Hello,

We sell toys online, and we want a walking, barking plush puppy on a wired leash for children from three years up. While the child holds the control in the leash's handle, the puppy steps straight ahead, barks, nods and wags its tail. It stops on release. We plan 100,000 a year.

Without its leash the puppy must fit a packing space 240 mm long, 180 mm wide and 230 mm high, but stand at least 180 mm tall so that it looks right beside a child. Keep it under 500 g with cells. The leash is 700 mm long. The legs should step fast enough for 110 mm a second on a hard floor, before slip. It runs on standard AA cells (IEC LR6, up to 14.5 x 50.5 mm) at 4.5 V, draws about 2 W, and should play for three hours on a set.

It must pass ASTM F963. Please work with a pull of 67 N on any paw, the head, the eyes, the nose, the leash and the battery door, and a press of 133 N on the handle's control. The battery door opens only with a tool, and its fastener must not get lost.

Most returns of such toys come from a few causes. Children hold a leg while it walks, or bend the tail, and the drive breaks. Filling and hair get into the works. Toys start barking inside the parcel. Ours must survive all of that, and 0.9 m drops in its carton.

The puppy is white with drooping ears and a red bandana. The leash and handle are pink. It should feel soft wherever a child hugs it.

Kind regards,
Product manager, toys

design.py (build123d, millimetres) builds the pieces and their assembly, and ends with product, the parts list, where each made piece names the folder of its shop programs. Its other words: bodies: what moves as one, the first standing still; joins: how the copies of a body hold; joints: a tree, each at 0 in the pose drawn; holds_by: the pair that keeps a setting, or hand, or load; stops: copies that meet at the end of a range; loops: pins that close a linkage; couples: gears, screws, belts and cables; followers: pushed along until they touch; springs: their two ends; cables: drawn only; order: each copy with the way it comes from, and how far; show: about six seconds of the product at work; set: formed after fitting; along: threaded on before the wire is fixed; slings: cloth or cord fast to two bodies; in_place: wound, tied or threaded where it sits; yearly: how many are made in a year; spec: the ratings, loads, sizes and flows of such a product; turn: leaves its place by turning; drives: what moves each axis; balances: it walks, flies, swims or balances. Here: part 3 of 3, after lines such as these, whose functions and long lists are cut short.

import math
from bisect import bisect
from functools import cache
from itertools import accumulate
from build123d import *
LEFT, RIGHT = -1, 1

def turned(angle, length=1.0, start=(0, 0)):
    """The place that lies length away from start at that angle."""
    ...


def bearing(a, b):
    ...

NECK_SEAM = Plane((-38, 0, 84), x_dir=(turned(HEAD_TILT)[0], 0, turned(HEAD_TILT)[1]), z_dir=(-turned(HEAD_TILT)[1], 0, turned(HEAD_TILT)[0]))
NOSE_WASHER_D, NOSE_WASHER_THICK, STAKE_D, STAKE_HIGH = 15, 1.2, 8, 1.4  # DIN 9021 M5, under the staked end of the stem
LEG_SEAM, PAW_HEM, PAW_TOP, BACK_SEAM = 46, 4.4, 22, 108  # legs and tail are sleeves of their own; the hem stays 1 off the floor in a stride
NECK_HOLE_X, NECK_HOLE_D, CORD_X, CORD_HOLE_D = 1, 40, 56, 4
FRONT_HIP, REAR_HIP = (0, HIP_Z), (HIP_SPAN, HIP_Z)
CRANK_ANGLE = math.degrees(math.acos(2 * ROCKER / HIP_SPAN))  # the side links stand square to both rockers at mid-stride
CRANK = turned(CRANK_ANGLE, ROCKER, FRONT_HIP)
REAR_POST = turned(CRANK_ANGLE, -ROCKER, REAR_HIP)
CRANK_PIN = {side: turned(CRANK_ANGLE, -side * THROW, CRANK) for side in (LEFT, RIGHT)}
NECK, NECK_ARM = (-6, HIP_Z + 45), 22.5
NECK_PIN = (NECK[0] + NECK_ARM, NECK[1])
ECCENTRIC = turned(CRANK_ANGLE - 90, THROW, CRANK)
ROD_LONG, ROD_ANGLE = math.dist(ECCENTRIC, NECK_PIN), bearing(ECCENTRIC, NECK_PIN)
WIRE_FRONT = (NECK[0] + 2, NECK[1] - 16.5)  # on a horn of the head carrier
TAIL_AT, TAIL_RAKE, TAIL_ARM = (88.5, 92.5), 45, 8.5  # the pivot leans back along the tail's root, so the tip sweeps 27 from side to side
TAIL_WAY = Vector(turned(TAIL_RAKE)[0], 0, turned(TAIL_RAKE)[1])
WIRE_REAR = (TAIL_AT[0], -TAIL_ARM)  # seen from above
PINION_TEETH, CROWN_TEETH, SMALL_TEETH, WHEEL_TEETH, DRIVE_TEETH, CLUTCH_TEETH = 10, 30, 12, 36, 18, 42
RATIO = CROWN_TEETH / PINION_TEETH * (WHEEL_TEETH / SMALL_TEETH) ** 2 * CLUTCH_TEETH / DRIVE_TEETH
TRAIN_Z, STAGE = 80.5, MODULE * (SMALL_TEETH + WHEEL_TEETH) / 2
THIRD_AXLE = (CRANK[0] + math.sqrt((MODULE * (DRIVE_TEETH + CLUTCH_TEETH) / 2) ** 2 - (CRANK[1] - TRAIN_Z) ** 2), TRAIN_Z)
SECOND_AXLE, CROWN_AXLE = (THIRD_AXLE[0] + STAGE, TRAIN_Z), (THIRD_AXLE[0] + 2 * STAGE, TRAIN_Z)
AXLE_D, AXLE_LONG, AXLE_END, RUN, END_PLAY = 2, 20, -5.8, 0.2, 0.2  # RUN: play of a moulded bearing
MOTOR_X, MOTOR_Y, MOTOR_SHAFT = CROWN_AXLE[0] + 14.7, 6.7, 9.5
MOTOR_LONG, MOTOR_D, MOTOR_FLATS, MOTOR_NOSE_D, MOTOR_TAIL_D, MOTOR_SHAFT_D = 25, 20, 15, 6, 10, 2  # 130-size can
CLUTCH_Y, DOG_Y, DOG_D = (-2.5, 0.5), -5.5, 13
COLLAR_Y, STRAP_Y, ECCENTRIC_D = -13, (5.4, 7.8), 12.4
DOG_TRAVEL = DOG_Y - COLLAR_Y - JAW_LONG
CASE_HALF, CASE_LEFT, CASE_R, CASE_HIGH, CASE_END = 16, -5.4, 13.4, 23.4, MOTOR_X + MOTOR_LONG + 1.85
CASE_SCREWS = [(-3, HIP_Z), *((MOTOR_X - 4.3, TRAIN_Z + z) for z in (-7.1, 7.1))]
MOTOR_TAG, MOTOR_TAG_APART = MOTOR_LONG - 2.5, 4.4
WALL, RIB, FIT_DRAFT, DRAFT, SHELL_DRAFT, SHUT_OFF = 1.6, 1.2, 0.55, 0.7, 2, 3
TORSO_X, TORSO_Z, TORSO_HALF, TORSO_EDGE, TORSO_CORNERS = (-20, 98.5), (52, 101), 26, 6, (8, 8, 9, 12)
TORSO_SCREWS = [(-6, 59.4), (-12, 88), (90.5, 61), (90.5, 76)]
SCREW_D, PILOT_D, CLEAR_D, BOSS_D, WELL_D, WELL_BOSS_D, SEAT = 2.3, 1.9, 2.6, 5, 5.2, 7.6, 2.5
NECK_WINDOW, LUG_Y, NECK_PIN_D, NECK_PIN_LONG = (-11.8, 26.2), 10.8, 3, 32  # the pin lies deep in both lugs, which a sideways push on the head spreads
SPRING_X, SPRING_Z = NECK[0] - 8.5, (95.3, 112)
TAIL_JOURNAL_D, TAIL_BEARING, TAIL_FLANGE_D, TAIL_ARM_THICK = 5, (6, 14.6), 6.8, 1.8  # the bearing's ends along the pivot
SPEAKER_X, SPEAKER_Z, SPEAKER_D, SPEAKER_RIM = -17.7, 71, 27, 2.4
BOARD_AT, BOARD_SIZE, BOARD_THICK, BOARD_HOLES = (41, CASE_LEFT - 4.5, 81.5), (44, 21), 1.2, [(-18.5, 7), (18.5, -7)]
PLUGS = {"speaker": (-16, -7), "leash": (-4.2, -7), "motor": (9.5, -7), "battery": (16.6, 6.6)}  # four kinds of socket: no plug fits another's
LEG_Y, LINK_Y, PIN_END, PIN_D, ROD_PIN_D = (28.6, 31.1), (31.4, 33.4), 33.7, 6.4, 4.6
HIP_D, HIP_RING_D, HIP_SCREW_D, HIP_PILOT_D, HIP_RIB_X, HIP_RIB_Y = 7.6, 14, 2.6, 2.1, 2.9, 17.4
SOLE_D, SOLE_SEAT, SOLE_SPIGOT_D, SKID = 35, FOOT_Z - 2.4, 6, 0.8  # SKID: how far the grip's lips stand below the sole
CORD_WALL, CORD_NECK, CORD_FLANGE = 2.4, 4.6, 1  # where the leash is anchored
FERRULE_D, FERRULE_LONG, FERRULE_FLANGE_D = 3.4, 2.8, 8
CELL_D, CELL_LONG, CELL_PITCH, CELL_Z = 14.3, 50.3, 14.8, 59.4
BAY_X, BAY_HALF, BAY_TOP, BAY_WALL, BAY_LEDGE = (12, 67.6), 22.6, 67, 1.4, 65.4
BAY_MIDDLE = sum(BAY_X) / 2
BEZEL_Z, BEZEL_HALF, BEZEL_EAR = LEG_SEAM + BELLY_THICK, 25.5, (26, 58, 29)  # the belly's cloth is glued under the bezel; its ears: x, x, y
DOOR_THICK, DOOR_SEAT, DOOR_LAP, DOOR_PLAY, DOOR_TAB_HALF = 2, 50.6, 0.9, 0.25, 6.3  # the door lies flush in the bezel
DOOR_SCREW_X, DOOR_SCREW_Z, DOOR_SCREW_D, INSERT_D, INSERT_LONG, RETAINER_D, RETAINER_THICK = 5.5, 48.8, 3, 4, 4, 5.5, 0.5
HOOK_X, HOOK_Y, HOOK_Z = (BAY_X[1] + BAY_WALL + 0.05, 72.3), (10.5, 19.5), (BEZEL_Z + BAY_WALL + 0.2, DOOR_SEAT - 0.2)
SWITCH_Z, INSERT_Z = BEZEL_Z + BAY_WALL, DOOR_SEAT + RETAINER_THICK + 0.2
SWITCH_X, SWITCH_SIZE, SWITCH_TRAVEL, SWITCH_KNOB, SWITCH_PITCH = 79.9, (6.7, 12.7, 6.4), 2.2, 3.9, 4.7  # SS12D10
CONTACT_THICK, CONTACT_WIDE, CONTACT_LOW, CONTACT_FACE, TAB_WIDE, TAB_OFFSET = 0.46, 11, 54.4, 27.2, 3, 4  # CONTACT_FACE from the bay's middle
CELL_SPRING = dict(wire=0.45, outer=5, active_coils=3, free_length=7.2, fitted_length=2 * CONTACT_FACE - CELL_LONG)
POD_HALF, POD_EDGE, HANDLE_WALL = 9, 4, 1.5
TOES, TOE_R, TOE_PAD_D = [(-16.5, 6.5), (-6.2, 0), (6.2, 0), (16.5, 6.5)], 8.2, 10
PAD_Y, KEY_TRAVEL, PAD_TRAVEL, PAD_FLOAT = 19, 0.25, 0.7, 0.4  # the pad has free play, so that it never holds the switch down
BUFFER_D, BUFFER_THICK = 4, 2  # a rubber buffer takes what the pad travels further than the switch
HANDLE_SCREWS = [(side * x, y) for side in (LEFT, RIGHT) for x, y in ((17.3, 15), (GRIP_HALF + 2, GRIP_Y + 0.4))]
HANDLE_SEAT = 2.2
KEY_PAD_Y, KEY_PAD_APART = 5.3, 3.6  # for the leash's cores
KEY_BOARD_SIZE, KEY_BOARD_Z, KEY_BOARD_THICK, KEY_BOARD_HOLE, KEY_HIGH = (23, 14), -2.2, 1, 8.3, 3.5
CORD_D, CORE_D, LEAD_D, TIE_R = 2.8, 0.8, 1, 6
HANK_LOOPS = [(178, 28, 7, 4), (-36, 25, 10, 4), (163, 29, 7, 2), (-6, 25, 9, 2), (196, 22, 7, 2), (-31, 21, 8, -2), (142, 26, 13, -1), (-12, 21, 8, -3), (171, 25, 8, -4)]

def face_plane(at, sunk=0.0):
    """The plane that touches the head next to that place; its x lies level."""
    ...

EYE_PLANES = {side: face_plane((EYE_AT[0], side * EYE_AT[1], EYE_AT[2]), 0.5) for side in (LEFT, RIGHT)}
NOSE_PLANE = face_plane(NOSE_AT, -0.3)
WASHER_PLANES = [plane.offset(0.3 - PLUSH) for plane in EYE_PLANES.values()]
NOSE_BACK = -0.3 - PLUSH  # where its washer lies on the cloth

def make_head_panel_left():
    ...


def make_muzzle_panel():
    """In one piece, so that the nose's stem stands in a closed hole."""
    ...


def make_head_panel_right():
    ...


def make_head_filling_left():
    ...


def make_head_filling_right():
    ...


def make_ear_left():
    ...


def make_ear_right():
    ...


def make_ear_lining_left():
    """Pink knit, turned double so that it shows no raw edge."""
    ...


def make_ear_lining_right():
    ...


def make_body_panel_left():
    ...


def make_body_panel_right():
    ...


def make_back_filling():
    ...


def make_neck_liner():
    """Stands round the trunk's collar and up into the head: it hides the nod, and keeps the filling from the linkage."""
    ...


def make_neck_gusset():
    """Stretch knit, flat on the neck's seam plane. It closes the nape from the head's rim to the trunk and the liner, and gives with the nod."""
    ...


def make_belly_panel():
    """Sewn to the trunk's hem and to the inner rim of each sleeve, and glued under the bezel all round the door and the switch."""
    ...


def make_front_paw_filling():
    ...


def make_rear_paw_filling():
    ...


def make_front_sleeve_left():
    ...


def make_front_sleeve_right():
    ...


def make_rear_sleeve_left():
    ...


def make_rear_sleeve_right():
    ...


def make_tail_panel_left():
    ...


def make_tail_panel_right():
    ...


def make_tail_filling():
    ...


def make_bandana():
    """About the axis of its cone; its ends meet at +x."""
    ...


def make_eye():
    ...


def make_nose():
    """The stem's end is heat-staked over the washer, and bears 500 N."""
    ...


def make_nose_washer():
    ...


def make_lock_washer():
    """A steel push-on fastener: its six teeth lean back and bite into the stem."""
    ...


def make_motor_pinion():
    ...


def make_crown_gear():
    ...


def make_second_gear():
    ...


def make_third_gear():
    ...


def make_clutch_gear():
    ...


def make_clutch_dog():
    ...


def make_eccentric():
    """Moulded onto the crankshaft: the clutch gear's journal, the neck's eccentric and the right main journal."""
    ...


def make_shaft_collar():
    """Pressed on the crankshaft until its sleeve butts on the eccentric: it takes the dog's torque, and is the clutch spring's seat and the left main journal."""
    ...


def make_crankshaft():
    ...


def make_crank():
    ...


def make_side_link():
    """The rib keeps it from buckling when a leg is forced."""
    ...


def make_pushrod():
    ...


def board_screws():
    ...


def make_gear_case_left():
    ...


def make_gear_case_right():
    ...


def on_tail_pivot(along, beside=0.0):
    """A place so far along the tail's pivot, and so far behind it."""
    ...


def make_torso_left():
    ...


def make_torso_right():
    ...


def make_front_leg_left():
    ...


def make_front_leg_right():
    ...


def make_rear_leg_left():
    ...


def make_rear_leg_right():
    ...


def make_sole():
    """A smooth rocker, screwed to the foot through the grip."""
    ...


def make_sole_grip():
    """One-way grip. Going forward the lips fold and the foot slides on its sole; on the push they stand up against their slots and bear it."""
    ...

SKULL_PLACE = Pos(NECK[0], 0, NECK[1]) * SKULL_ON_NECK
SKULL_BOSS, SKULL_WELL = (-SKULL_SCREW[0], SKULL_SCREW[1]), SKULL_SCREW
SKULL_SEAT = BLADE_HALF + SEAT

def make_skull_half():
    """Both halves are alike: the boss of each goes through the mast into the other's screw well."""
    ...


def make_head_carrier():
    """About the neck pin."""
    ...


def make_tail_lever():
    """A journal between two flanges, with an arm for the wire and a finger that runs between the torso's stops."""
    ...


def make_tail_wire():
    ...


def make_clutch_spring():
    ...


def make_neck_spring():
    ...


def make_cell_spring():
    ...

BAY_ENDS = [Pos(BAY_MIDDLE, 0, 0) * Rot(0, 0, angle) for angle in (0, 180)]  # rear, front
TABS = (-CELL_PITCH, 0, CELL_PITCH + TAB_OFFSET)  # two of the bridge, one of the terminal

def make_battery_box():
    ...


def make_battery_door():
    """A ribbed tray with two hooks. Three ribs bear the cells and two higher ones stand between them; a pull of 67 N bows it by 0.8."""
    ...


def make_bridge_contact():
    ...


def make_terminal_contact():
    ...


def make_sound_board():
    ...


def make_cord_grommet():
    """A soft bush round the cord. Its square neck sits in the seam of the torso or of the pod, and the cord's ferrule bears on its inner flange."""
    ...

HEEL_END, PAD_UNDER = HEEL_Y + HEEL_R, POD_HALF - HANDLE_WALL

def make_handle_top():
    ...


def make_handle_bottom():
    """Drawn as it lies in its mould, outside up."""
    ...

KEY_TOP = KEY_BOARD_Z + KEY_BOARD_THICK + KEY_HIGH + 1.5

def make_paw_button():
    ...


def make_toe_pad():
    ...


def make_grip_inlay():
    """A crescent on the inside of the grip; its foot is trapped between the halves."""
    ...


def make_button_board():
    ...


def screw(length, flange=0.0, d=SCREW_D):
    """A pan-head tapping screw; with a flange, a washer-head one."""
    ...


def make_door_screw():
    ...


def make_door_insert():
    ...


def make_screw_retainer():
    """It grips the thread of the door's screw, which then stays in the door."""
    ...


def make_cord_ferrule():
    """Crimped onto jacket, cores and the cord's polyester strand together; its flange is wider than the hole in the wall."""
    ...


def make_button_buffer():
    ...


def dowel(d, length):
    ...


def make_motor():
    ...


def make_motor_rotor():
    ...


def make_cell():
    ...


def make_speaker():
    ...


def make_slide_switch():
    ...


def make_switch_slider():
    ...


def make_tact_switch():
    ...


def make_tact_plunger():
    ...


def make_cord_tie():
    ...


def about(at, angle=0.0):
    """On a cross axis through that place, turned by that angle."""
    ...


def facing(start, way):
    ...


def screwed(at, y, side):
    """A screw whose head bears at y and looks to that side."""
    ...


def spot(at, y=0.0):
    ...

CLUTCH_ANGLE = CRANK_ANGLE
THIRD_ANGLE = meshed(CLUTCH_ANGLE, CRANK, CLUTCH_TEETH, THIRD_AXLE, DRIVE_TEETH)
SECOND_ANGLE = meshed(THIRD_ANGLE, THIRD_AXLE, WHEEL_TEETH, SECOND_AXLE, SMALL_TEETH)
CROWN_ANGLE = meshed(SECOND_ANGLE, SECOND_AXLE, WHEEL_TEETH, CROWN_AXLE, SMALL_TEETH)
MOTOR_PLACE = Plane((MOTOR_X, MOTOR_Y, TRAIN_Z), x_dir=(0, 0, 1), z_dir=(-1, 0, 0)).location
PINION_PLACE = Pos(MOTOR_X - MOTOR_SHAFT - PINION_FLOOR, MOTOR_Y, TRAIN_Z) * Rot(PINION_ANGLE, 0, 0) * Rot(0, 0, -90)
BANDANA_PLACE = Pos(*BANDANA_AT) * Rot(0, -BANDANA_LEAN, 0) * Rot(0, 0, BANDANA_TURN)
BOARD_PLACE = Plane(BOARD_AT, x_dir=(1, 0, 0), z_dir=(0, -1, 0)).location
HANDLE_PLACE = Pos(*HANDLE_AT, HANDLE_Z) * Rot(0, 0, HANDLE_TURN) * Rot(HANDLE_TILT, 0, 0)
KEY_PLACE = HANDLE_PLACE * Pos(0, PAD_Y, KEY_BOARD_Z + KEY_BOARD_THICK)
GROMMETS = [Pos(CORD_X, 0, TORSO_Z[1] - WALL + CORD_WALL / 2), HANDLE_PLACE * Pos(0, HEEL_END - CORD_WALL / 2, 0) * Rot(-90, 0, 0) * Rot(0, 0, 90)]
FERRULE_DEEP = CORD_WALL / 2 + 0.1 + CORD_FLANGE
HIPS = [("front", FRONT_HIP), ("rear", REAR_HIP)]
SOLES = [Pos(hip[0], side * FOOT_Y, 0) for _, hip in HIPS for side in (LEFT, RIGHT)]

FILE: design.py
CELL_ENDS = [(BAY_MIDDLE + way * CONTACT_FACE, y, -way) for y, way in ((-CELL_PITCH, 1), (0, -1), (CELL_PITCH, 1))]  # where each cell's spring stands
HANK = Plane((47.5, -52, 62), x_dir=(0.78, -0.05, 0.62), z_dir=(-0.064, -0.998, 0))  # x along the hank
SKULL_HALVES = [SKULL_PLACE * Rot(0, 0, angle) for angle in (0, 180)]
TIE_PLACE = HANK.location * Rot(0, 90, 0)

if __name__ == "__main__":
    crank, link, sole, eye, lock_washer, cell, toe = make_crank(), make_side_link(), make_sole(), make_eye(), make_lock_washer(), make_cell(), make_toe_pad()
    bridge, terminal, cell_spring, grommet, ferrule = make_bridge_contact(), make_terminal_contact(), make_cell_spring(), make_cord_grommet(), make_cord_ferrule()
    skull, front_paw, rear_paw, grip = make_skull_half(), make_front_paw_filling(), make_rear_paw_filling(), make_sole_grip()
    long_screw, short_screw, washer_screw, hip_screw, axle = screw(8), screw(6), screw(6, flange=8), screw(8, flange=10, d=HIP_SCREW_D), dowel(AXLE_D, AXLE_LONG)
    assembly = Compound(children=[
        Location() * make_torso_left(),  # Torso left-1
        Location() * make_torso_right(),  # Torso right-1
        *[screwed(at, -SEAT, LEFT) * long_screw for at in TORSO_SCREWS],  # Case screw
        *[screwed(at, CASE_LEFT, LEFT) * long_screw for at in CASE_SCREWS],  # Case screw
        *[place * screwed(SKULL_WELL, -SKULL_SEAT, LEFT) * long_screw for place in SKULL_HALVES],  # Case screw
        *[place * Pos(0, 0, SOLE_SEAT) * Rot(180, 0, 0) * long_screw for place in SOLES],  # Case screw
        Pos(DOOR_SCREW_X, 0, DOOR_SCREW_Z) * Rot(180, 0, 0) * make_door_screw(),  # Door screw-1
        Pos(DOOR_SCREW_X, 0, INSERT_Z) * Rot(180, 0, 0) * make_door_insert(),  # Door insert-1
        Location() * make_gear_case_left(),  # Gear case left-1
        Location() * make_gear_case_right(),  # Gear case right-1
        MOTOR_PLACE * make_motor(),  # Motor-1
        MOTOR_PLACE * make_motor_rotor(),  # Motor rotor-1
        PINION_PLACE * make_motor_pinion(),  # Motor pinion-1
        *[screwed(at, AXLE_END, RIGHT) * axle for at in (CROWN_AXLE, SECOND_AXLE, THIRD_AXLE)],  # Gear axle
        about(CROWN_AXLE, CROWN_ANGLE) * make_crown_gear(),  # Crown gear-1
        about(SECOND_AXLE, SECOND_ANGLE) * make_second_gear(),  # Second gear-1
        about(THIRD_AXLE, THIRD_ANGLE) * make_third_gear(),  # Third gear-1
        about(CRANK, CLUTCH_ANGLE) * make_clutch_gear(),  # Clutch gear-1
        about(CRANK, CRANK_ANGLE) * make_clutch_dog(),  # Clutch dog-1
        screwed(CRANK, COLLAR_Y, RIGHT) * make_clutch_spring(),  # Clutch spring-1
        about(CRANK, CRANK_ANGLE) * make_crankshaft(),  # Crankshaft-1
        about(CRANK, CRANK_ANGLE) * make_eccentric(),  # Eccentric-1
        about(CRANK, CRANK_ANGLE) * make_shaft_collar(),  # Shaft collar-1
        *[about(CRANK, CRANK_ANGLE) * Rot(0, 0, turn) * crank for turn in (0, 180)],  # Crank
        *[about(CRANK_PIN[side], bearing(CRANK_PIN[side], REAR_POST)) * Rot(turn, 0, 0) * link for side, turn in ((LEFT, 0), (RIGHT, 180))],  # Side link
        about(FRONT_HIP) * make_front_leg_left(),  # Front leg left-1
        about(FRONT_HIP) * make_front_leg_right(),  # Front leg right-1
        about(REAR_HIP) * make_rear_leg_left(),  # Rear leg left-1
        about(REAR_HIP) * make_rear_leg_right(),  # Rear leg right-1
        *[screwed(hip, side * LINK_Y[0], side) * hip_screw for _, hip in HIPS for side in (LEFT, RIGHT)],  # Hip screw
        *[screwed(CRANK_PIN[side], side * PIN_END, side) * washer_screw for side in (LEFT, RIGHT)],  # Washer screw
        *[screwed(REAR_POST, side * PIN_END, side) * washer_screw for side in (LEFT, RIGHT)],  # Washer screw
        screwed(NECK_PIN, STRAP_Y[1] + END_PLAY, RIGHT) * washer_screw,  # Washer screw-5
        *[place * sole for place in SOLES],  # Sole
        *[place * grip for place in SOLES],  # Sole grip
        about(ECCENTRIC, ROD_ANGLE) * make_pushrod(),  # Pushrod-1
        about(NECK) * make_head_carrier(),  # Head carrier-1
        *[place * skull for place in SKULL_HALVES],  # Skull half
        screwed(NECK, -NECK_PIN_LONG / 2, RIGHT) * dowel(NECK_PIN_D, NECK_PIN_LONG),  # Neck pin-1
        Pos(SPRING_X, 0, SPRING_Z[0]) * make_neck_spring(),  # Neck spring-1
        Location() * make_tail_lever(),  # Tail lever-1
        Location() * make_tail_wire(),  # Tail wire-1
        Location() * make_battery_box(),  # Battery box-1
        Location() * make_battery_door(),  # Battery door-1
        Pos(DOOR_SCREW_X, 0, DOOR_SEAT) * make_screw_retainer(),  # Screw retainer-1
        *[end * bridge for end in BAY_ENDS],  # Bridge contact
        *[end * terminal for end in BAY_ENDS],  # Terminal contact
        *[facing((x, y, CELL_Z), (way, 0, 0)) * cell_spring for x, y, way in CELL_ENDS],  # Cell spring
        *[facing((x + way * CELL_SPRING["fitted_length"], y, CELL_Z), (way, 0, 0)) * cell for x, y, way in CELL_ENDS],  # Cell
        Pos(SWITCH_X, 0, SWITCH_Z) * make_slide_switch(),  # Slide switch-1
        Pos(SWITCH_X, SWITCH_TRAVEL / 2, SWITCH_Z) * make_switch_slider(),  # Switch slider-1
        BOARD_PLACE * make_sound_board(),  # Sound board-1
        *[screwed(at, BOARD_AT[1] - BOARD_THICK, LEFT) * short_screw for at in board_screws()],  # Short screw
        facing((SPEAKER_X, 0, SPEAKER_Z), (1, 0, 0)) * make_speaker(),  # Speaker-1
        *[place * grommet for place in GROMMETS],  # Cord grommet
        *[place * Pos(0, 0, -FERRULE_DEEP) * ferrule for place in GROMMETS],  # Cord ferrule
        Location() * make_body_panel_left(),  # Body panel left-1
        Location() * make_body_panel_right(),  # Body panel right-1
        Pos(NECK_HOLE_X, 0, 0) * Rot(0, 0, 180) * make_neck_liner(),  # Neck liner-1
        NECK_SEAM.location * make_neck_gusset(),  # Neck gusset-1
        Location() * make_belly_panel(),  # Belly panel-1
        Location() * make_back_filling(),  # Back filling-1
        about(FRONT_HIP) * make_front_sleeve_left(),  # Front sleeve left-1
        about(FRONT_HIP) * make_front_sleeve_right(),  # Front sleeve right-1
        about(REAR_HIP) * make_rear_sleeve_left(),  # Rear sleeve left-1
        about(REAR_HIP) * make_rear_sleeve_right(),  # Rear sleeve right-1
        *[place * front_paw for place in SOLES[:2]],  # Front paw filling

        *[place * rear_paw for place in SOLES[2:]],  # Rear paw filling
        Location() * make_tail_panel_left(),  # Tail panel left-1
        Location() * make_tail_panel_right(),  # Tail panel right-1
        Location() * make_tail_filling(),  # Tail filling-1
        Location() * make_head_panel_left(),  # Head panel left-1
        Location() * make_head_panel_right(),  # Head panel right-1
        Location() * make_muzzle_panel(),  # Muzzle panel-1
        Location() * make_head_filling_left(),  # Head filling left-1
        Location() * make_head_filling_right(),  # Head filling right-1
        Location() * make_ear_left(),  # Ear left-1
        Location() * make_ear_right(),  # Ear right-1
        Location() * make_ear_lining_left(),  # Ear lining left-1
        Location() * make_ear_lining_right(),  # Ear lining right-1
        *[plane.location * eye for plane in EYE_PLANES.values()],  # Eye
        NOSE_PLANE.location * make_nose(),  # Nose-1
        NOSE_PLANE.offset(NOSE_BACK - NOSE_WASHER_THICK).location * make_nose_washer(),  # Nose washer-1
        *[plane.location * lock_washer for plane in WASHER_PLANES],  # Lock washer
        BANDANA_PLACE * make_bandana(),  # Bandana-1
        HANDLE_PLACE * make_handle_top(),  # Handle top-1
        HANDLE_PLACE * Rot(0, 180, 0) * make_handle_bottom(),  # Handle bottom-1
        HANDLE_PLACE * make_paw_button(),  # Paw button-1
        HANDLE_PLACE * Pos(0, PAD_Y, KEY_TOP + BUFFER_THICK) * make_button_buffer(),  # Button buffer-1
        *[HANDLE_PLACE * Pos(*at, PAD_UNDER) * toe for at in TOES],  # Toe pad
        HANDLE_PLACE * make_grip_inlay(),  # Grip inlay-1
        HANDLE_PLACE * Pos(0, PAD_Y, KEY_BOARD_Z) * make_button_board(),  # Button board-1
        KEY_PLACE * make_tact_switch(),  # Tact switch-1
        KEY_PLACE * make_tact_plunger(),  # Tact plunger-1
        *[KEY_PLACE * Pos(side * KEY_BOARD_HOLE, 0, 0) * short_screw for side in (LEFT, RIGHT)],  # Short screw
        *[HANDLE_PLACE * Pos(*at, -HANDLE_SEAT) * Rot(180, 0, 0) * short_screw for at in HANDLE_SCREWS],  # Short screw
        TIE_PLACE * make_cord_tie(),  # Cord tie-1
    ])


# ================================================================ product
def copies(name, *numbers):
    return [f"{name}-{n}" for n in numbers or (1,)]


def made(material, finish, *names):
    return {name: {"folder": name.lower().replace(" ", "_"), "material": material, "finish": finish} for name in names}


def fibre(name, grams):
    return {name: {"bought": "polyester fibre wadding", "material": "felt", "finish": "white fabric", "grams": grams}}


def on_handle(x, y, z):
    return list((HANDLE_PLACE * Pos(x, y, z)).position)


def on_board(plug, high, shift=0.0):
    return list((BOARD_PLACE * Pos(PLUGS[plug][0] + shift, PLUGS[plug][1], BOARD_THICK + high)).position)


def cable(d, finish, points, body="frame"):
    """A cable that runs smoothly through these points."""
    points = [Vector(p) for p in points]
    ways = [(b - a).normalized() for a, b in zip(points, points[1:])]
    return {"d": d, "finish": finish, "through": [[body, list(p), list((a + b).normalized())] for p, a, b in zip(points, ways[:1] + ways, ways + ways[-1:])]}


CORD_END_Z, CORD_END_Y = (wall - CORD_WALL / 2 - FERRULE_DEEP - FERRULE_LONG for wall in (TORSO_Z[1] - WALL + CORD_WALL, HEEL_END))  # the jacket ends at each ferrule


def leash():
    """From the back down the left flank, through the hank, and on to the pod: 700 long."""
    strands = [(0, *turned(45 + 135 * k, TIE_R - 2.1)) for k in range(8)] + [(0, 1.2, 0), (0, -1.2, 0)]  # where each turn passes the tie
    hank = [(24, 21, 0), (15, 8, 3), strands[0]]
    for (angle, long, wide, depth), strand in zip(HANK_LOOPS, strands[1:]):
        hank += [(*turned(angle + 90, side * wide / 2, turned(angle, share * long)), depth) for share, side in ((0.4, 0.5), (0.8, 1), (1, 0), (0.8, -1), (0.4, -0.5))] + [strand]
    return cable(CORD_D, "#f4a3cf plastic", [(CORD_X, 0, CORD_END_Z), (CORD_X, 0, BACK_SEAM), (CORD_X + 2, -7, 115), (60, -19, 110), (61, -32, 102), (60, -42, 92),
                                             *(HANK.from_local_coords(p) for p in (*hank, (8, -6, -2), (8, -17, 0))), on_handle(-3, HEEL_END + 9, 9),
                                             on_handle(0, HEEL_END + 3, 0), on_handle(0, CORD_END_Y, 0)])


def mouth():
    """A pulled stitch from the nose to the lips."""
    lie = lambda y, z: list(face_plane((-75, y, z), -0.1).origin)
    return [cable(0.5, "light grey fabric", [lie(*p) for p in stitch], "head") for stitch in
            ([(0, 110), (0, 104), (0, 99)], *([(side * 9, 93), (side * 4, 95), (0, 99)] for side in (LEFT, RIGHT)))]


def wiring():
    """Each lead ends on its tag, or in a plug on the sound board."""
    def plugged(plug, pole, way):
        """The last stretch, from that way along the board."""
        return [on_board(plug, 11.6, pole + 3.4 * way), on_board(plug, 10.6, pole + way), on_board(plug, 8, pole)]

    tab_z, pin_z, tag_y = BAY_TOP + BAY_WALL + 3, SWITCH_Z + SWITCH_SIZE[2] + 3.5, MOTOR_Y - MOTOR_FLATS / 2 - 1.5
    plus, minus = ((BAY_MIDDLE + side * CONTACT_FACE, side * TABS[2], tab_z) for side in (LEFT, RIGHT))
    red, black = "red plastic", "black plastic"
    leads = [cable(LEAD_D, red, [plus, (15, -15, 70.6), (22, -13.5, 69.4), (68, -13, 69.6), (74, -10.5, 65), (SWITCH_X - 1.5, -7, 61), (SWITCH_X, -SWITCH_PITCH, pin_z)]),
             cable(LEAD_D, red, [(SWITCH_X, 0, pin_z), (SWITCH_X - 2, -1.5, 62), (75, -8, 68), (75, -14, 78), (72, -19, 87), (66, -22, 89), *plugged("battery", -1.25, 1)]),
             cable(LEAD_D, black, [minus, (71, 18.6, 70), (72.5, 14, 65), (72, 0, 64), (71, -7.5, 68), (66, -14, 75), (65, -19, 83), *plugged("battery", 1.25, 1)])]
    for pole, colour in ((1, red), (-1, black)):
        z = TRAIN_Z + pole * MOTOR_TAG_APART / 2
        leads += [cable(LEAD_D, colour, [(MOTOR_X + MOTOR_TAG, tag_y, z), (MOTOR_X + MOTOR_TAG - 0.2, -6, z), (79, -11, 78 + pole), (74, -16, 73.5 + pole / 2), (64, -20.5, 74 + pole / 2),
                                         *plugged("motor", pole, 1)]),
                  cable(CORE_D, colour, [(SPEAKER_X + SPEAKER_RIM - 0.2, pole * 1.5 - 3, SPEAKER_Z + 9.5), (-11, pole - 7, 79), (-5, pole / 2 - 12, 72), (5, pole / 2 - 14, 70.5), (13, pole / 2 - 15.5, 75),
                                         (18, -21, 75 + pole / 2), *plugged("speaker", pole * 0.625, -1)]),
                  cable(CORE_D, colour, [(CORD_X + pole / 2, 0, CORD_END_Z), (CORD_X - 2, -pole / 2, 93.4), (46, -1.5 - pole / 2, 92.9), (41 + pole / 2, -7, 92.7), (40 + pole / 2, -13, 92.8),
                                         (41 + pole / 2, -19, 90), (43 + pole / 2, -22, 81), *plugged("leash", pole * 0.75, 1)]),
                  cable(CORE_D, colour, [on_handle(pole / 2, CORD_END_Y, 0), on_handle(pole * 1.2, CORD_END_Y - 1.8, 1.2), on_handle(pole * 4, CORD_END_Y - 2.6, 3.2), on_handle(pole * 5.5, CORD_END_Y - 4.4, 2.2),
                                         on_handle(pole * 3.4, PAD_Y + KEY_PAD_Y, 1.2), on_handle(pole * KEY_PAD_APART / 2, PAD_Y + KEY_PAD_Y, KEY_BOARD_Z + KEY_BOARD_THICK)])]
    return leads


WHITE, FUR, PALE_PINK, DARK_PINK, BLACK = "white plastic", "white fabric", "#ffb1cf plastic", "#ff4f9a plastic", "black plastic"
MOTOR = "130 brushed DC motor 4.5 V 1.5 W, 7000 rpm at 1 mN m, knurled shaft, with 100 nF suppression capacitor"
SLIDE_SWITCH, TACT_SWITCH = "slide switch SS12D10, 2 A 125 V", "tactile switch 6 x 6 x 5 SMD, 50 mA 12 V, with return spring"
LEGS = [(f"{which} {hand}", f"{which.title()} %s {hand}-1", hip, side, 2 * k + (side == RIGHT) + 1)
        for k, (which, hip) in enumerate(HIPS) for hand, side in (("left", LEFT), ("right", RIGHT))]
PAWS = copies("Front paw filling", 1, 2) + copies("Rear paw filling", 1, 2)
CROSS, UP, DOWN, FROM_LEFT, FROM_RIGHT = [0, -1, 0], [0, 0, 1], [0, 0, -1], [0, -1, 0], [0, 1, 0]
HANDLE_UP = list(Plane(HANDLE_PLACE).z_dir)
HANDLE_DOWN = [-v for v in HANDLE_UP]


def step(names, way, travel=60):
    return {"put": [names] if isinstance(names, str) else names, "from": list(way), "travel": travel}


def sprung_contact(n, plate):
    return [{"group": f"contact {n}", "steps": [{"put": [plate]}, step(f"Cell spring-{n}", [CELL_ENDS[n - 1][2], 0, 0], 10)]}, step(f"@contact {n}", DOWN, 30)]


product = {
    "name": "Walking barking plush puppy toy with wired leash",
    "yearly": 100000,
    "pieces": {
        **made("ABS", WHITE, "Torso left", "Torso right", "Gear case left", "Gear case right", "Battery box", "Battery door", "Head carrier", "Skull half",
               "Front leg left", "Front leg right", "Rear leg left", "Rear leg right", "Sole"),
        **made("acetal (POM)", "#efe9d6 plastic", "Motor pinion", "Crown gear", "Second gear", "Third gear", "Clutch gear", "Eccentric", "Shaft collar", "Crank", "Side link", "Pushrod"),
        **made("PA6", WHITE, "Clutch dog"),  # unlike the acetal that it slides on; clutch, gears and bearings get silicone grease before the case is shut
        **made("PP", WHITE, "Tail lever"),
        **made("silicone", "light grey rubber", "Sole grip"),
        **made("PVC", "#f4a3cf plastic", "Cord grommet"),  # a plasticised grade, like the cord's jacket
        **made("steel C45", "steel", "Crankshaft"),
        **made("stainless steel 304", "stainless steel", "Clutch spring", "Neck spring"),
        "Tail wire": {**made("stainless steel 304", "stainless steel", "Tail wire")["Tail wire"], "set": True},
        **made("spring steel", "nickel", "Cell spring"),
        **made("steel DC01", "nickel", "Bridge contact", "Terminal contact"),
        **made("FR4", "green plastic", "Sound board", "Button board"),
        **made("fabric", FUR, "Head panel left", "Head panel right", "Muzzle panel", "Ear left", "Ear right", "Body panel left", "Body panel right", "Belly panel", "Neck liner", "Neck gusset",
               "Tail panel left", "Tail panel right", "Front sleeve left", "Front sleeve right", "Rear sleeve left", "Rear sleeve right"),
        **made("fabric", "#f77fb4 fabric", "Ear lining left", "Ear lining right"),
        **made("fabric", "#d8121a fabric", "Bandana"),
        "Nose": {**made("PVC", BLACK, "Nose")["Nose"], "set": True},
        **made("ABS", PALE_PINK, "Handle top", "Handle bottom"),
        **made("ABS", DARK_PINK, "Paw button", "Toe pad", "Grip inlay"),
        **fibre("Head filling left", 8), **fibre("Head filling right", 8), **fibre("Back filling", 1), **fibre("Tail filling", 1),
        **fibre("Front paw filling", 1.5), **fibre("Rear paw filling", 1.5),
        "Eye": {"bought": "safety eye 18 mm", "material": "acrylic", "finish": "#17110f plastic", "grams": 1.3},
        "Lock washer": {"bought": "toothed push-on lock washer for a 5 mm stem", "material": "spring steel", "finish": "zinc steel", "grams": 0.15},
        "Nose washer": {"bought": "nylon washer DIN 9021 M5, 5.3 x 15 x 1.2", "material": "PA6", "finish": WHITE, "grams": 0.2},
        "Motor": {"bought": MOTOR, "material": "steel", "finish": "zinc steel", "grams": 11},
        "Motor rotor": {"bought": MOTOR, "material": "steel", "finish": "steel", "grams": 6},
        "Speaker": {"bought": "speaker 27 mm 8 ohm 0.5 W", "material": "steel", "finish": BLACK, "grams": 5},
        "Slide switch": {"bought": SLIDE_SWITCH, "finish": "nickel", "grams": 1.3},
        "Switch slider": {"bought": SLIDE_SWITCH, "finish": BLACK, "grams": 0.2},
        "Tact switch": {"bought": TACT_SWITCH, "finish": BLACK, "grams": 0.25},
        "Tact plunger": {"bought": TACT_SWITCH, "finish": BLACK, "grams": 0.05},
        "Cell": {"bought": "CELL AA"},
        "Gear axle": {"bought": f"ISO2338 {AXLE_D}x{AXLE_LONG}"},
        "Neck pin": {"bought": f"ISO2338 {NECK_PIN_D}x{NECK_PIN_LONG}"},
        "Case screw": {"bought": "TAPPING 2.3x8"},
        "Short screw": {"bought": "TAPPING 2.3x6"},
        "Washer screw": {"bought": "washer-head tapping screw 2.3 x 6, cross recess", "material": "steel", "finish": "zinc steel", "grams": 0.5,
                         "threads": [{"male": True, "d": SCREW_D, "pitch": -1, "from": [0, 0, 0], "to": [0, 0, -6]}]},
        "Hip screw": {"bought": "washer-head tapping screw 2.6 x 8, 10 mm flange, cross recess", "material": "steel", "finish": "zinc steel", "grams": 0.8,
                      "threads": [{"male": True, "d": HIP_SCREW_D, "pitch": -1.1, "from": [0, 0, 0], "to": [0, 0, -8]}]},
        "Door screw": {"bought": "ISO7045 M3x6"},
        "Door insert": {"bought": "INSERT M3x4"},
        "Screw retainer": {"bought": "nylon retaining washer for an M3 screw", "material": "PA6", "finish": WHITE, "grams": 0.01,
                           "threads": [{"male": False, "d": DOOR_SCREW_D, "pitch": 0.5, "from": [0, 0, 0], "to": [0, 0, RETAINER_THICK]}]},
        "Cord ferrule": {"bought": "flanged crimp ferrule, cord clamp for a 2.8 mm cord", "material": "brass C260", "finish": "brass", "grams": 0.25},
        "Button buffer": {"bought": f"FOOT {BUFFER_D}x{BUFFER_THICK}"},
        "Cord tie": {"bought": "clear twist tie", "material": "PVC", "finish": "clear", "grams": 0.2},
    },
    "bodies": {
        "frame": ["Torso left-1"],
        "rotor": ["Motor rotor-1", "Motor pinion-1"],
        "crown gear": ["Crown gear-1"], "second gear": ["Second gear-1"], "third gear": ["Third gear-1"],
        "crankshaft": ["Crankshaft-1", "Eccentric-1", "Clutch spring-1", "Shaft collar-1", *copies("Crank", 1, 2), *copies("Washer screw", 1, 2)],
        "clutch gear": ["Clutch gear-1"], "dog": ["Clutch dog-1"],
        "left link": ["Side link-1"], "right link": ["Side link-2"],
        **{f"{leg} leg": [name % "leg", name % "sleeve", PAWS[n - 1], f"Sole-{n}", f"Sole grip-{n}", f"Case screw-{9 + n}", *([f"Washer screw-{n}"] if hip == REAR_HIP else [])]
           for leg, name, hip, _, n in LEGS},
        "pushrod": ["Pushrod-1"],
        "head": ["Head carrier-1", "Washer screw-5", *copies("Skull half", 1, 2), *copies("Case screw", 8, 9),
                 *(f"{name} {hand}-1" for name in ("Head panel", "Head filling", "Ear", "Ear lining") for hand in ("left", "right")),
                 *copies("Eye", 1, 2), *copies("Lock washer", 1, 2), "Muzzle panel-1", "Nose-1", "Nose washer-1"],
        "tail wire": ["Tail wire-1"],
        "tail": ["Tail lever-1", "Tail panel left-1", "Tail panel right-1", "Tail filling-1"],
        "slider": ["Switch slider-1"],
        "button": ["Paw button-1", "Button buffer-1"], "plunger": ["Tact plunger-1"],
    },
    "joins": [
        ["Motor pinion-1", "Motor rotor-1", "press"],
        *([name, "Crankshaft-1", "press"] for name in ("Shaft collar-1", "Crank-1", "Crank-2")), ["Eccentric-1", "Crankshaft-1", "overmould"],
        ["Door insert-1", "Battery box-1", "press"], ["Button buffer-1", "Paw button-1", "glue"],
        *([name, "Battery box-1", "press"] for name in (*copies("Bridge contact", 1, 2), *copies("Terminal contact", 1, 2))),  # the barbs lock behind the slots
        ["Cell spring-1", "Bridge contact-1", "solder"], ["Cell spring-2", "Bridge contact-2", "solder"], ["Cell spring-3", "Terminal contact-1", "solder"],
        ["Slide switch-1", "Battery box-1", "glue"], ["Speaker-1", "Torso right-1", "glue"], ["Tact switch-1", "Button board-1", "solder"],
        *([name, "Handle top-1", "glue"] for name in copies("Toe pad", 1, 2, 3, 4)),
        ["Lock washer-1", "Eye-1", "press"], ["Lock washer-2", "Eye-2", "press"],  # their teeth bite into the stems
        ["Nose-1", "Nose washer-1", "stake"],
        *([f"{part} panel left-1", f"{part} panel right-1", "sew"] for part in ("Head", "Body", "Tail")),
        ["Belly panel-1", "Battery box-1", "glue"], ["Back filling-1", "Torso left-1", "glue"],
        *(join for hand in ("left", "right") for join in ([f"Ear {hand}-1", f"Head panel {hand}-1", "sew"], *([f"Ear lining {hand}-1", f"{name} {hand}-1", "sew"] for name in ("Ear", "Head panel")),
                                                          *([f"{name}-1", f"Body panel {hand}-1", "sew"] for name in ("Belly panel", "Neck liner")),
                                                          *([f"{name}-1", f"Head panel {hand}-1", "sew"] for name in ("Muzzle panel", "Neck gusset")),
                                                          *([f"{name}-1", f"Body panel {hand}-1", "sew"] for name in ("Neck gusset", f"Tail panel {hand}")),
                                                          *([f"{which} sleeve {hand}-1", f"{name}-1", "sew"] for which in ("Front", "Rear") for name in (f"Body panel {hand}", "Belly panel")))),
        ["Neck gusset-1", "Neck liner-1", "sew"],
        ["Bandana-1", "Body panel left-1", "sew"],
        *([name % "sleeve", f"Sole-{n}", "glue"] for _, name, _, _, n in LEGS),
    ],
    # The skin is sewn shut all round. The unfilled tops of the sleeves, the tail's root and the neck gusset fold and stretch with their links.
    "slings": [*([name % "sleeve", f"{leg} leg", "frame"] for leg, name, *_ in LEGS), *([f"Tail panel {hand}-1", "tail", "frame"] for hand in ("left", "right")), ["Neck gusset-1", "frame", "head"]],
    "joints": [
        {"name": "crank", "type": "hinge", "on": "frame", "moves": "crankshaft", "at": spot(CRANK), "axis": CROSS},
        *({"name": name, "type": "hinge", "on": "frame", "moves": name, "at": spot(at, 4), "axis": CROSS}
          for name, at in (("third gear", THIRD_AXLE), ("second gear", SECOND_AXLE), ("crown gear", CROWN_AXLE))),
        {"name": "motor", "type": "hinge", "on": "frame", "moves": "rotor", "at": [MOTOR_X, MOTOR_Y, TRAIN_Z], "axis": [1, 0, 0]},
        *({"name": f"{leg} hip", "type": "hinge", "on": "frame", "moves": f"{leg} leg", "at": spot(hip, side * sum(LEG_Y) / 2), "axis": CROSS, "range": [-12.7, 12.7]} for leg, _, hip, side, _ in LEGS),
        *({"name": f"{hand} crank pin", "type": "hinge", "on": "crankshaft", "moves": f"{hand} link", "at": spot(CRANK_PIN[side], side * sum(LINK_Y) / 2), "axis": CROSS}
          for hand, side in (("left", LEFT), ("right", RIGHT))),
        {"name": "clutch gear", "type": "hinge", "on": "frame", "moves": "clutch gear", "at": spot(CRANK, sum(CLUTCH_Y) / 2), "axis": CROSS},  # its journal is on the eccentric
        {"name": "clutch", "type": "slide", "on": "crankshaft", "moves": "dog", "at": spot(CRANK, DOG_Y), "axis": CROSS, "range": [0, DOG_TRAVEL]},
        {"name": "eccentric", "type": "hinge", "on": "crankshaft", "moves": "pushrod", "at": spot(ECCENTRIC, sum(STRAP_Y) / 2), "axis": CROSS},
        {"name": "neck nod", "type": "hinge", "on": "frame", "moves": "head", "at": spot(NECK), "axis": CROSS, "range": [-7.6, 8.8]},
        {"name": "wire hook", "type": "ball", "on": "head", "moves": "tail wire", "at": spot(WIRE_FRONT), "axis": CROSS,
         "range": {"tilt": [-1, 1], "lean": [-1, 1], "turn": [-11, 10]}},
        {"name": "tail wag", "type": "hinge", "on": "frame", "moves": "tail", "at": spot(on_tail_pivot(sum(TAIL_BEARING) / 2)), "axis": list(TAIL_WAY), "range": [-22, 25]},
        {"name": "power switch", "type": "slide", "on": "frame", "moves": "slider", "at": [SWITCH_X, 0, SWITCH_Z], "axis": CROSS, "range": [0, SWITCH_TRAVEL],
         "holds_by": ["Switch slider-1", "Slide switch-1"]},
        {"name": "paw button", "type": "slide", "on": "frame", "moves": "button", "at": on_handle(0, PAD_Y, POD_HALF), "axis": HANDLE_DOWN, "range": [-PAD_FLOAT, PAD_TRAVEL], "holds_by": "hand"},
        {"name": "tact switch", "type": "slide", "on": "frame", "moves": "plunger", "at": on_handle(0, PAD_Y, KEY_TOP), "axis": HANDLE_DOWN, "range": [0, KEY_TRAVEL]},
    ],
    "stops": [
        {"joint": "clutch", "at": 0, "between": ["Clutch dog-1", "Clutch gear-1"]},
        {"joint": "clutch", "at": DOG_TRAVEL, "between": ["Clutch dog-1", "Shaft collar-1"]},
        {"joint": "power switch", "at": 0, "between": ["Switch slider-1", "Slide switch-1"]},
        {"joint": "power switch", "at": SWITCH_TRAVEL, "between": ["Switch slider-1", "Slide switch-1"]},
        {"joint": "paw button", "at": -PAD_FLOAT, "between": ["Paw button-1", "Handle top-1"]},
        {"joint": "paw button", "at": PAD_TRAVEL, "between": ["Paw button-1", "Handle bottom-1"]},
        *({"joint": "tact switch", "at": at, "between": ["Tact plunger-1", "Tact switch-1"]} for at in (0, KEY_TRAVEL)),
    ],
    "followers": [{"joint": "tact switch", "between": ["Tact plunger-1", "Button buffer-1"], "toward": -1}],
    "loops": [
        *(loop for hand, side in (("left", LEFT), ("right", RIGHT)) for loop in (
            {"between": [f"front {hand} leg", "crankshaft"], "type": "slot", "at": spot(CRANK_PIN[side], side * sum(LEG_Y) / 2), "axis": CROSS, "along": spot(turned(CRANK_ANGLE))},
            {"between": [f"{hand} link", f"rear {hand} leg"], "at": spot(REAR_POST, side * sum(LINK_Y) / 2), "axis": CROSS})),
        {"between": ["pushrod", "head"], "at": spot(NECK_PIN, sum(STRAP_Y) / 2), "axis": CROSS},
        {"between": ["tail wire", "tail"], "type": "ball", "at": [*WIRE_REAR, TAIL_AT[1]], "axis": UP},
    ],
    "couples": [
        {"follows": "clutch gear", "drive": "crank", "ratio": 1, "between": ["Clutch gear-1", "Clutch dog-1"]},  # the ramps ratchet past about 70 mN m
        {"follows": "third gear", "drive": "clutch gear", "ratio": -CLUTCH_TEETH / DRIVE_TEETH, "between": ["Third gear-1", "Clutch gear-1"]},
        {"follows": "second gear", "drive": "third gear", "ratio": -WHEEL_TEETH / SMALL_TEETH, "between": ["Second gear-1", "Third gear-1"]},
        {"follows": "crown gear", "drive": "second gear", "ratio": -WHEEL_TEETH / SMALL_TEETH, "between": ["Crown gear-1", "Second gear-1"]},
        {"follows": "motor", "drive": "crown gear", "ratio": CROWN_TEETH / PINION_TEETH, "between": ["Motor pinion-1", "Crown gear-1"]},
    ],
    # 1 mN m at 7000 rpm through 63:1 and 60% efficiency; the clutch sets the peak.
    "drives": [{"joint": "crank", "by": ["Motor-1", "Motor rotor-1"], "rated": 0.038, "peak": 0.07, "speed": round(7000 * 6 / RATIO), "brake": False}],
    "balances": True,
    "springs": [{"copy": "Neck spring-1", "from": ["frame", [SPRING_X, 0, SPRING_Z[0]]], "to": ["head", [SPRING_X, 0, SPRING_Z[1]]]},
                {"copy": "Clutch spring-1", "from": ["crankshaft", spot(CRANK, COLLAR_Y)], "to": ["dog", spot(CRANK, DOG_Y)]}],
    # One rail: three AA cells, 4.5 V, 0.5 A walking and 1.5 A stalled, through the slide switch and the board's 0.75 A resettable fuse.
    # Motor: MOSFET on the board, by the motor leads. The controller reads a shunt, and cuts the motor after half a second over 0.9 A until the button is let go.
    # Speaker: a second MOSFET and 10 ohm, by the speaker leads, 0.25 W in a bark; the bark is stored in the controller.
    # Paw button: pulls the controller's input to ground through the leash's two cores; letting go stops the motor. No brake, no encoder.
    # The leash has a polyester strand beside its cores. A crimped ferrule takes the pull at each end, and behind it the cores lie slack.
    "cables": [leash(), *wiring(), *mouth()],
    "order": [
        {"put": ["Torso right-1"]},
        step("Speaker-1", FROM_LEFT), step("Neck pin-1", FROM_LEFT),
        {"group": "battery box", "steps": [
            {"put": ["Battery box-1"]}, step("Door insert-1", DOWN, 20),
            *sprung_contact(1, "Bridge contact-1"), *sprung_contact(2, "Bridge contact-2"), *sprung_contact(3, "Terminal contact-1"),
            step(["Slide switch-1", "Switch slider-1"], UP, 20)]},
        step("@battery box", FROM_LEFT, 70),
        {"group": "gearbox", "steps": [
            {"put": ["Gear case left-1"]},
            {"group": "crankshaft", "steps": [{"put": ["Crankshaft-1"]}, step("Eccentric-1", FROM_RIGHT), *(step(f"{name}-1", FROM_LEFT) for name in ("Clutch gear", "Clutch dog", "Clutch spring", "Shaft collar"))]},
            step("@crankshaft", FROM_RIGHT), {"put": ["Third gear-1"], "path": [[4.6, 0, 0], [0, 30, 0]]},
            step(copies("Gear axle", 1, 2, 3), FROM_RIGHT, 30), step("Second gear-1", FROM_RIGHT, 30),
            {"group": "motor", "steps": [{"put": ["Motor-1", "Motor rotor-1"]}, step("Motor pinion-1", [-1, 0, 0], 15)]},
            step("@motor", FROM_RIGHT, 30), step("Crown gear-1", FROM_RIGHT, 30), step("Pushrod-1", FROM_RIGHT, 30),
            step("Gear case right-1", FROM_RIGHT, 40), step(copies("Case screw", 5, 6, 7), FROM_LEFT, 30),
            step("Sound board-1", FROM_LEFT, 30), step(copies("Short screw", 1, 2), FROM_LEFT, 30),
            {"group": "carrier", "steps": [{"put": ["Head carrier-1"]}, step("Neck spring-1", DOWN)]}, step("@carrier", FROM_LEFT, 40), step("Washer screw-5", FROM_RIGHT, 30)]},
        step("@gearbox", FROM_LEFT, 70), step("Terminal contact-2", DOWN, 30),
        step("Cord grommet-1", FROM_LEFT, 30), step("Cord ferrule-1", FROM_LEFT, 30),
        {"group": "tail linkage", "steps": [{"put": ["Tail lever-1"]}, step("Tail wire-1", UP, 15)]}, step("@tail linkage", FROM_LEFT, 40),
        # The board's four sockets now face the open side, and all plugs go in before the torso is shut.
        step("Torso left-1", FROM_LEFT), step(copies("Case screw", 1, 2, 3, 4), FROM_LEFT, 40),
        *(s for n, hand, way in ((1, "left", FROM_LEFT), (2, "right", FROM_RIGHT)) for s in (
            step(f"Crank-{n}", way, 30), step([f"Front leg {hand}-1", f"Rear leg {hand}-1"], way, 30), step(f"Side link-{n}", way, 30),
            step(copies("Hip screw", n, n + 2) + copies("Washer screw", n, n + 2), way, 30))),
        # The bare mechanism is run on cells. The door swings down at its screw and then slides off its hooks.
        step(copies("Cell", 1, 2, 3), DOWN, 30), step("Screw retainer-1", DOWN, 10),
        {"put": ["Battery door-1"], "turn": {"at": [HOOK_X[0], 0, BEZEL_Z + BAY_WALL], "axis": CROSS, "angle": 9}, "path": [[-4.2, 0, -0.7], [0, 0, -30]]}, step("Door screw-1", DOWN, 30),
        step("Belly panel-1", DOWN, 60), step("Back filling-1", UP, 20), step("Body panel left-1", FROM_LEFT), step("Body panel right-1", FROM_RIGHT),
        step([name % "sleeve" for _, name, *_ in LEGS], DOWN, 50), step(PAWS, DOWN, 30),
        *(s for n in (1, 2, 3, 4) for s in ({"group": f"sole {n}", "steps": [{"put": [f"Sole-{n}"]}, step(f"Sole grip-{n}", UP, 15)]},
                                            step(f"@sole {n}", DOWN, 20), step(f"Case screw-{9 + n}", DOWN, 20))),
        step("Tail filling-1", UP, 50), step("Tail panel left-1", FROM_LEFT, 30), step("Tail panel right-1", FROM_RIGHT, 30),
        step("Neck liner-1", UP), step("Neck gusset-1", UP, 80), step("Skull half-1", FROM_LEFT), step("Skull half-2", FROM_RIGHT), step("Case screw-8", FROM_LEFT), step("Case screw-9", FROM_RIGHT),
        step("Head filling left-1", FROM_LEFT), step("Head filling right-1", FROM_RIGHT),
        *(s for n, hand, side in ((1, "left", LEFT), (2, "right", RIGHT)) for s in (
            {"group": f"{hand} face", "steps": [{"put": [f"Head panel {hand}-1"]}, step(f"Eye-{n}", EYE_PLANES[side].z_dir, 20), step(f"Lock washer-{n}", -EYE_PLANES[side].z_dir, 12)]},
            step(f"@{hand} face", [0, side, 0]))),
        {"group": "muzzle", "steps": [{"put": ["Muzzle panel-1"]}, step("Nose washer-1", -NOSE_PLANE.z_dir, 12), step("Nose-1", NOSE_PLANE.z_dir, 20)]},
        step("@muzzle", -NECK_SEAM.x_dir),
        {"put": ["Bandana-1"], "in_place": "tied"},  # wrapped round the neck and tacked, with no knot
        *(s for hand, way in (("left", FROM_LEFT), ("right", FROM_RIGHT)) for s in (
            {"group": f"{hand} ear", "steps": [{"put": [f"Ear {hand}-1"]}, step(f"Ear lining {hand}-1", [0, -way[1], -0.6], 40)]}, step(f"@{hand} ear", way, 40))),
        {"group": "handle", "steps": [
            {"put": ["Handle bottom-1"]},
            {"group": "button board", "steps": [{"put": ["Button board-1"]}, step(["Tact switch-1", "Tact plunger-1"], HANDLE_UP, 10)]},
            step("@button board", HANDLE_UP, 20), step(copies("Short screw", 3, 4), HANDLE_UP, 20), step(["Cord grommet-2", "Grip inlay-1"], HANDLE_UP, 20), step("Cord ferrule-2", HANDLE_UP, 20),
            {"group": "pad", "steps": [{"put": ["Paw button-1"]}, step("Button buffer-1", HANDLE_DOWN, 10)]}, step("@pad", HANDLE_UP, 20),
            {"group": "paw", "steps": [{"put": ["Handle top-1"]}, step(copies("Toe pad", 1, 2, 3, 4), HANDLE_DOWN, 20)]},
            step("@paw", HANDLE_UP, 20), step(copies("Short screw", 5, 6, 7, 8), HANDLE_DOWN, 20)]},
        step("@handle", FROM_LEFT), {"put": ["Cord tie-1"], "in_place": "tied"},
    ],
    "show": [{"move": {"power switch": SWITCH_TRAVEL}, "seconds": 0.4}, {"move": {"paw button": PAD_TRAVEL}, "seconds": 0.3},
             {"move": {"crank": 3240}, "seconds": 4.9, "steady": True}, {"move": {"paw button": 0}, "seconds": 0.3}],
    "spec": {"size": [None, None, 203], "grams": 400, "volts": 4.5, "watts": 2, "run_hours": 3, "use": "toy"},
}
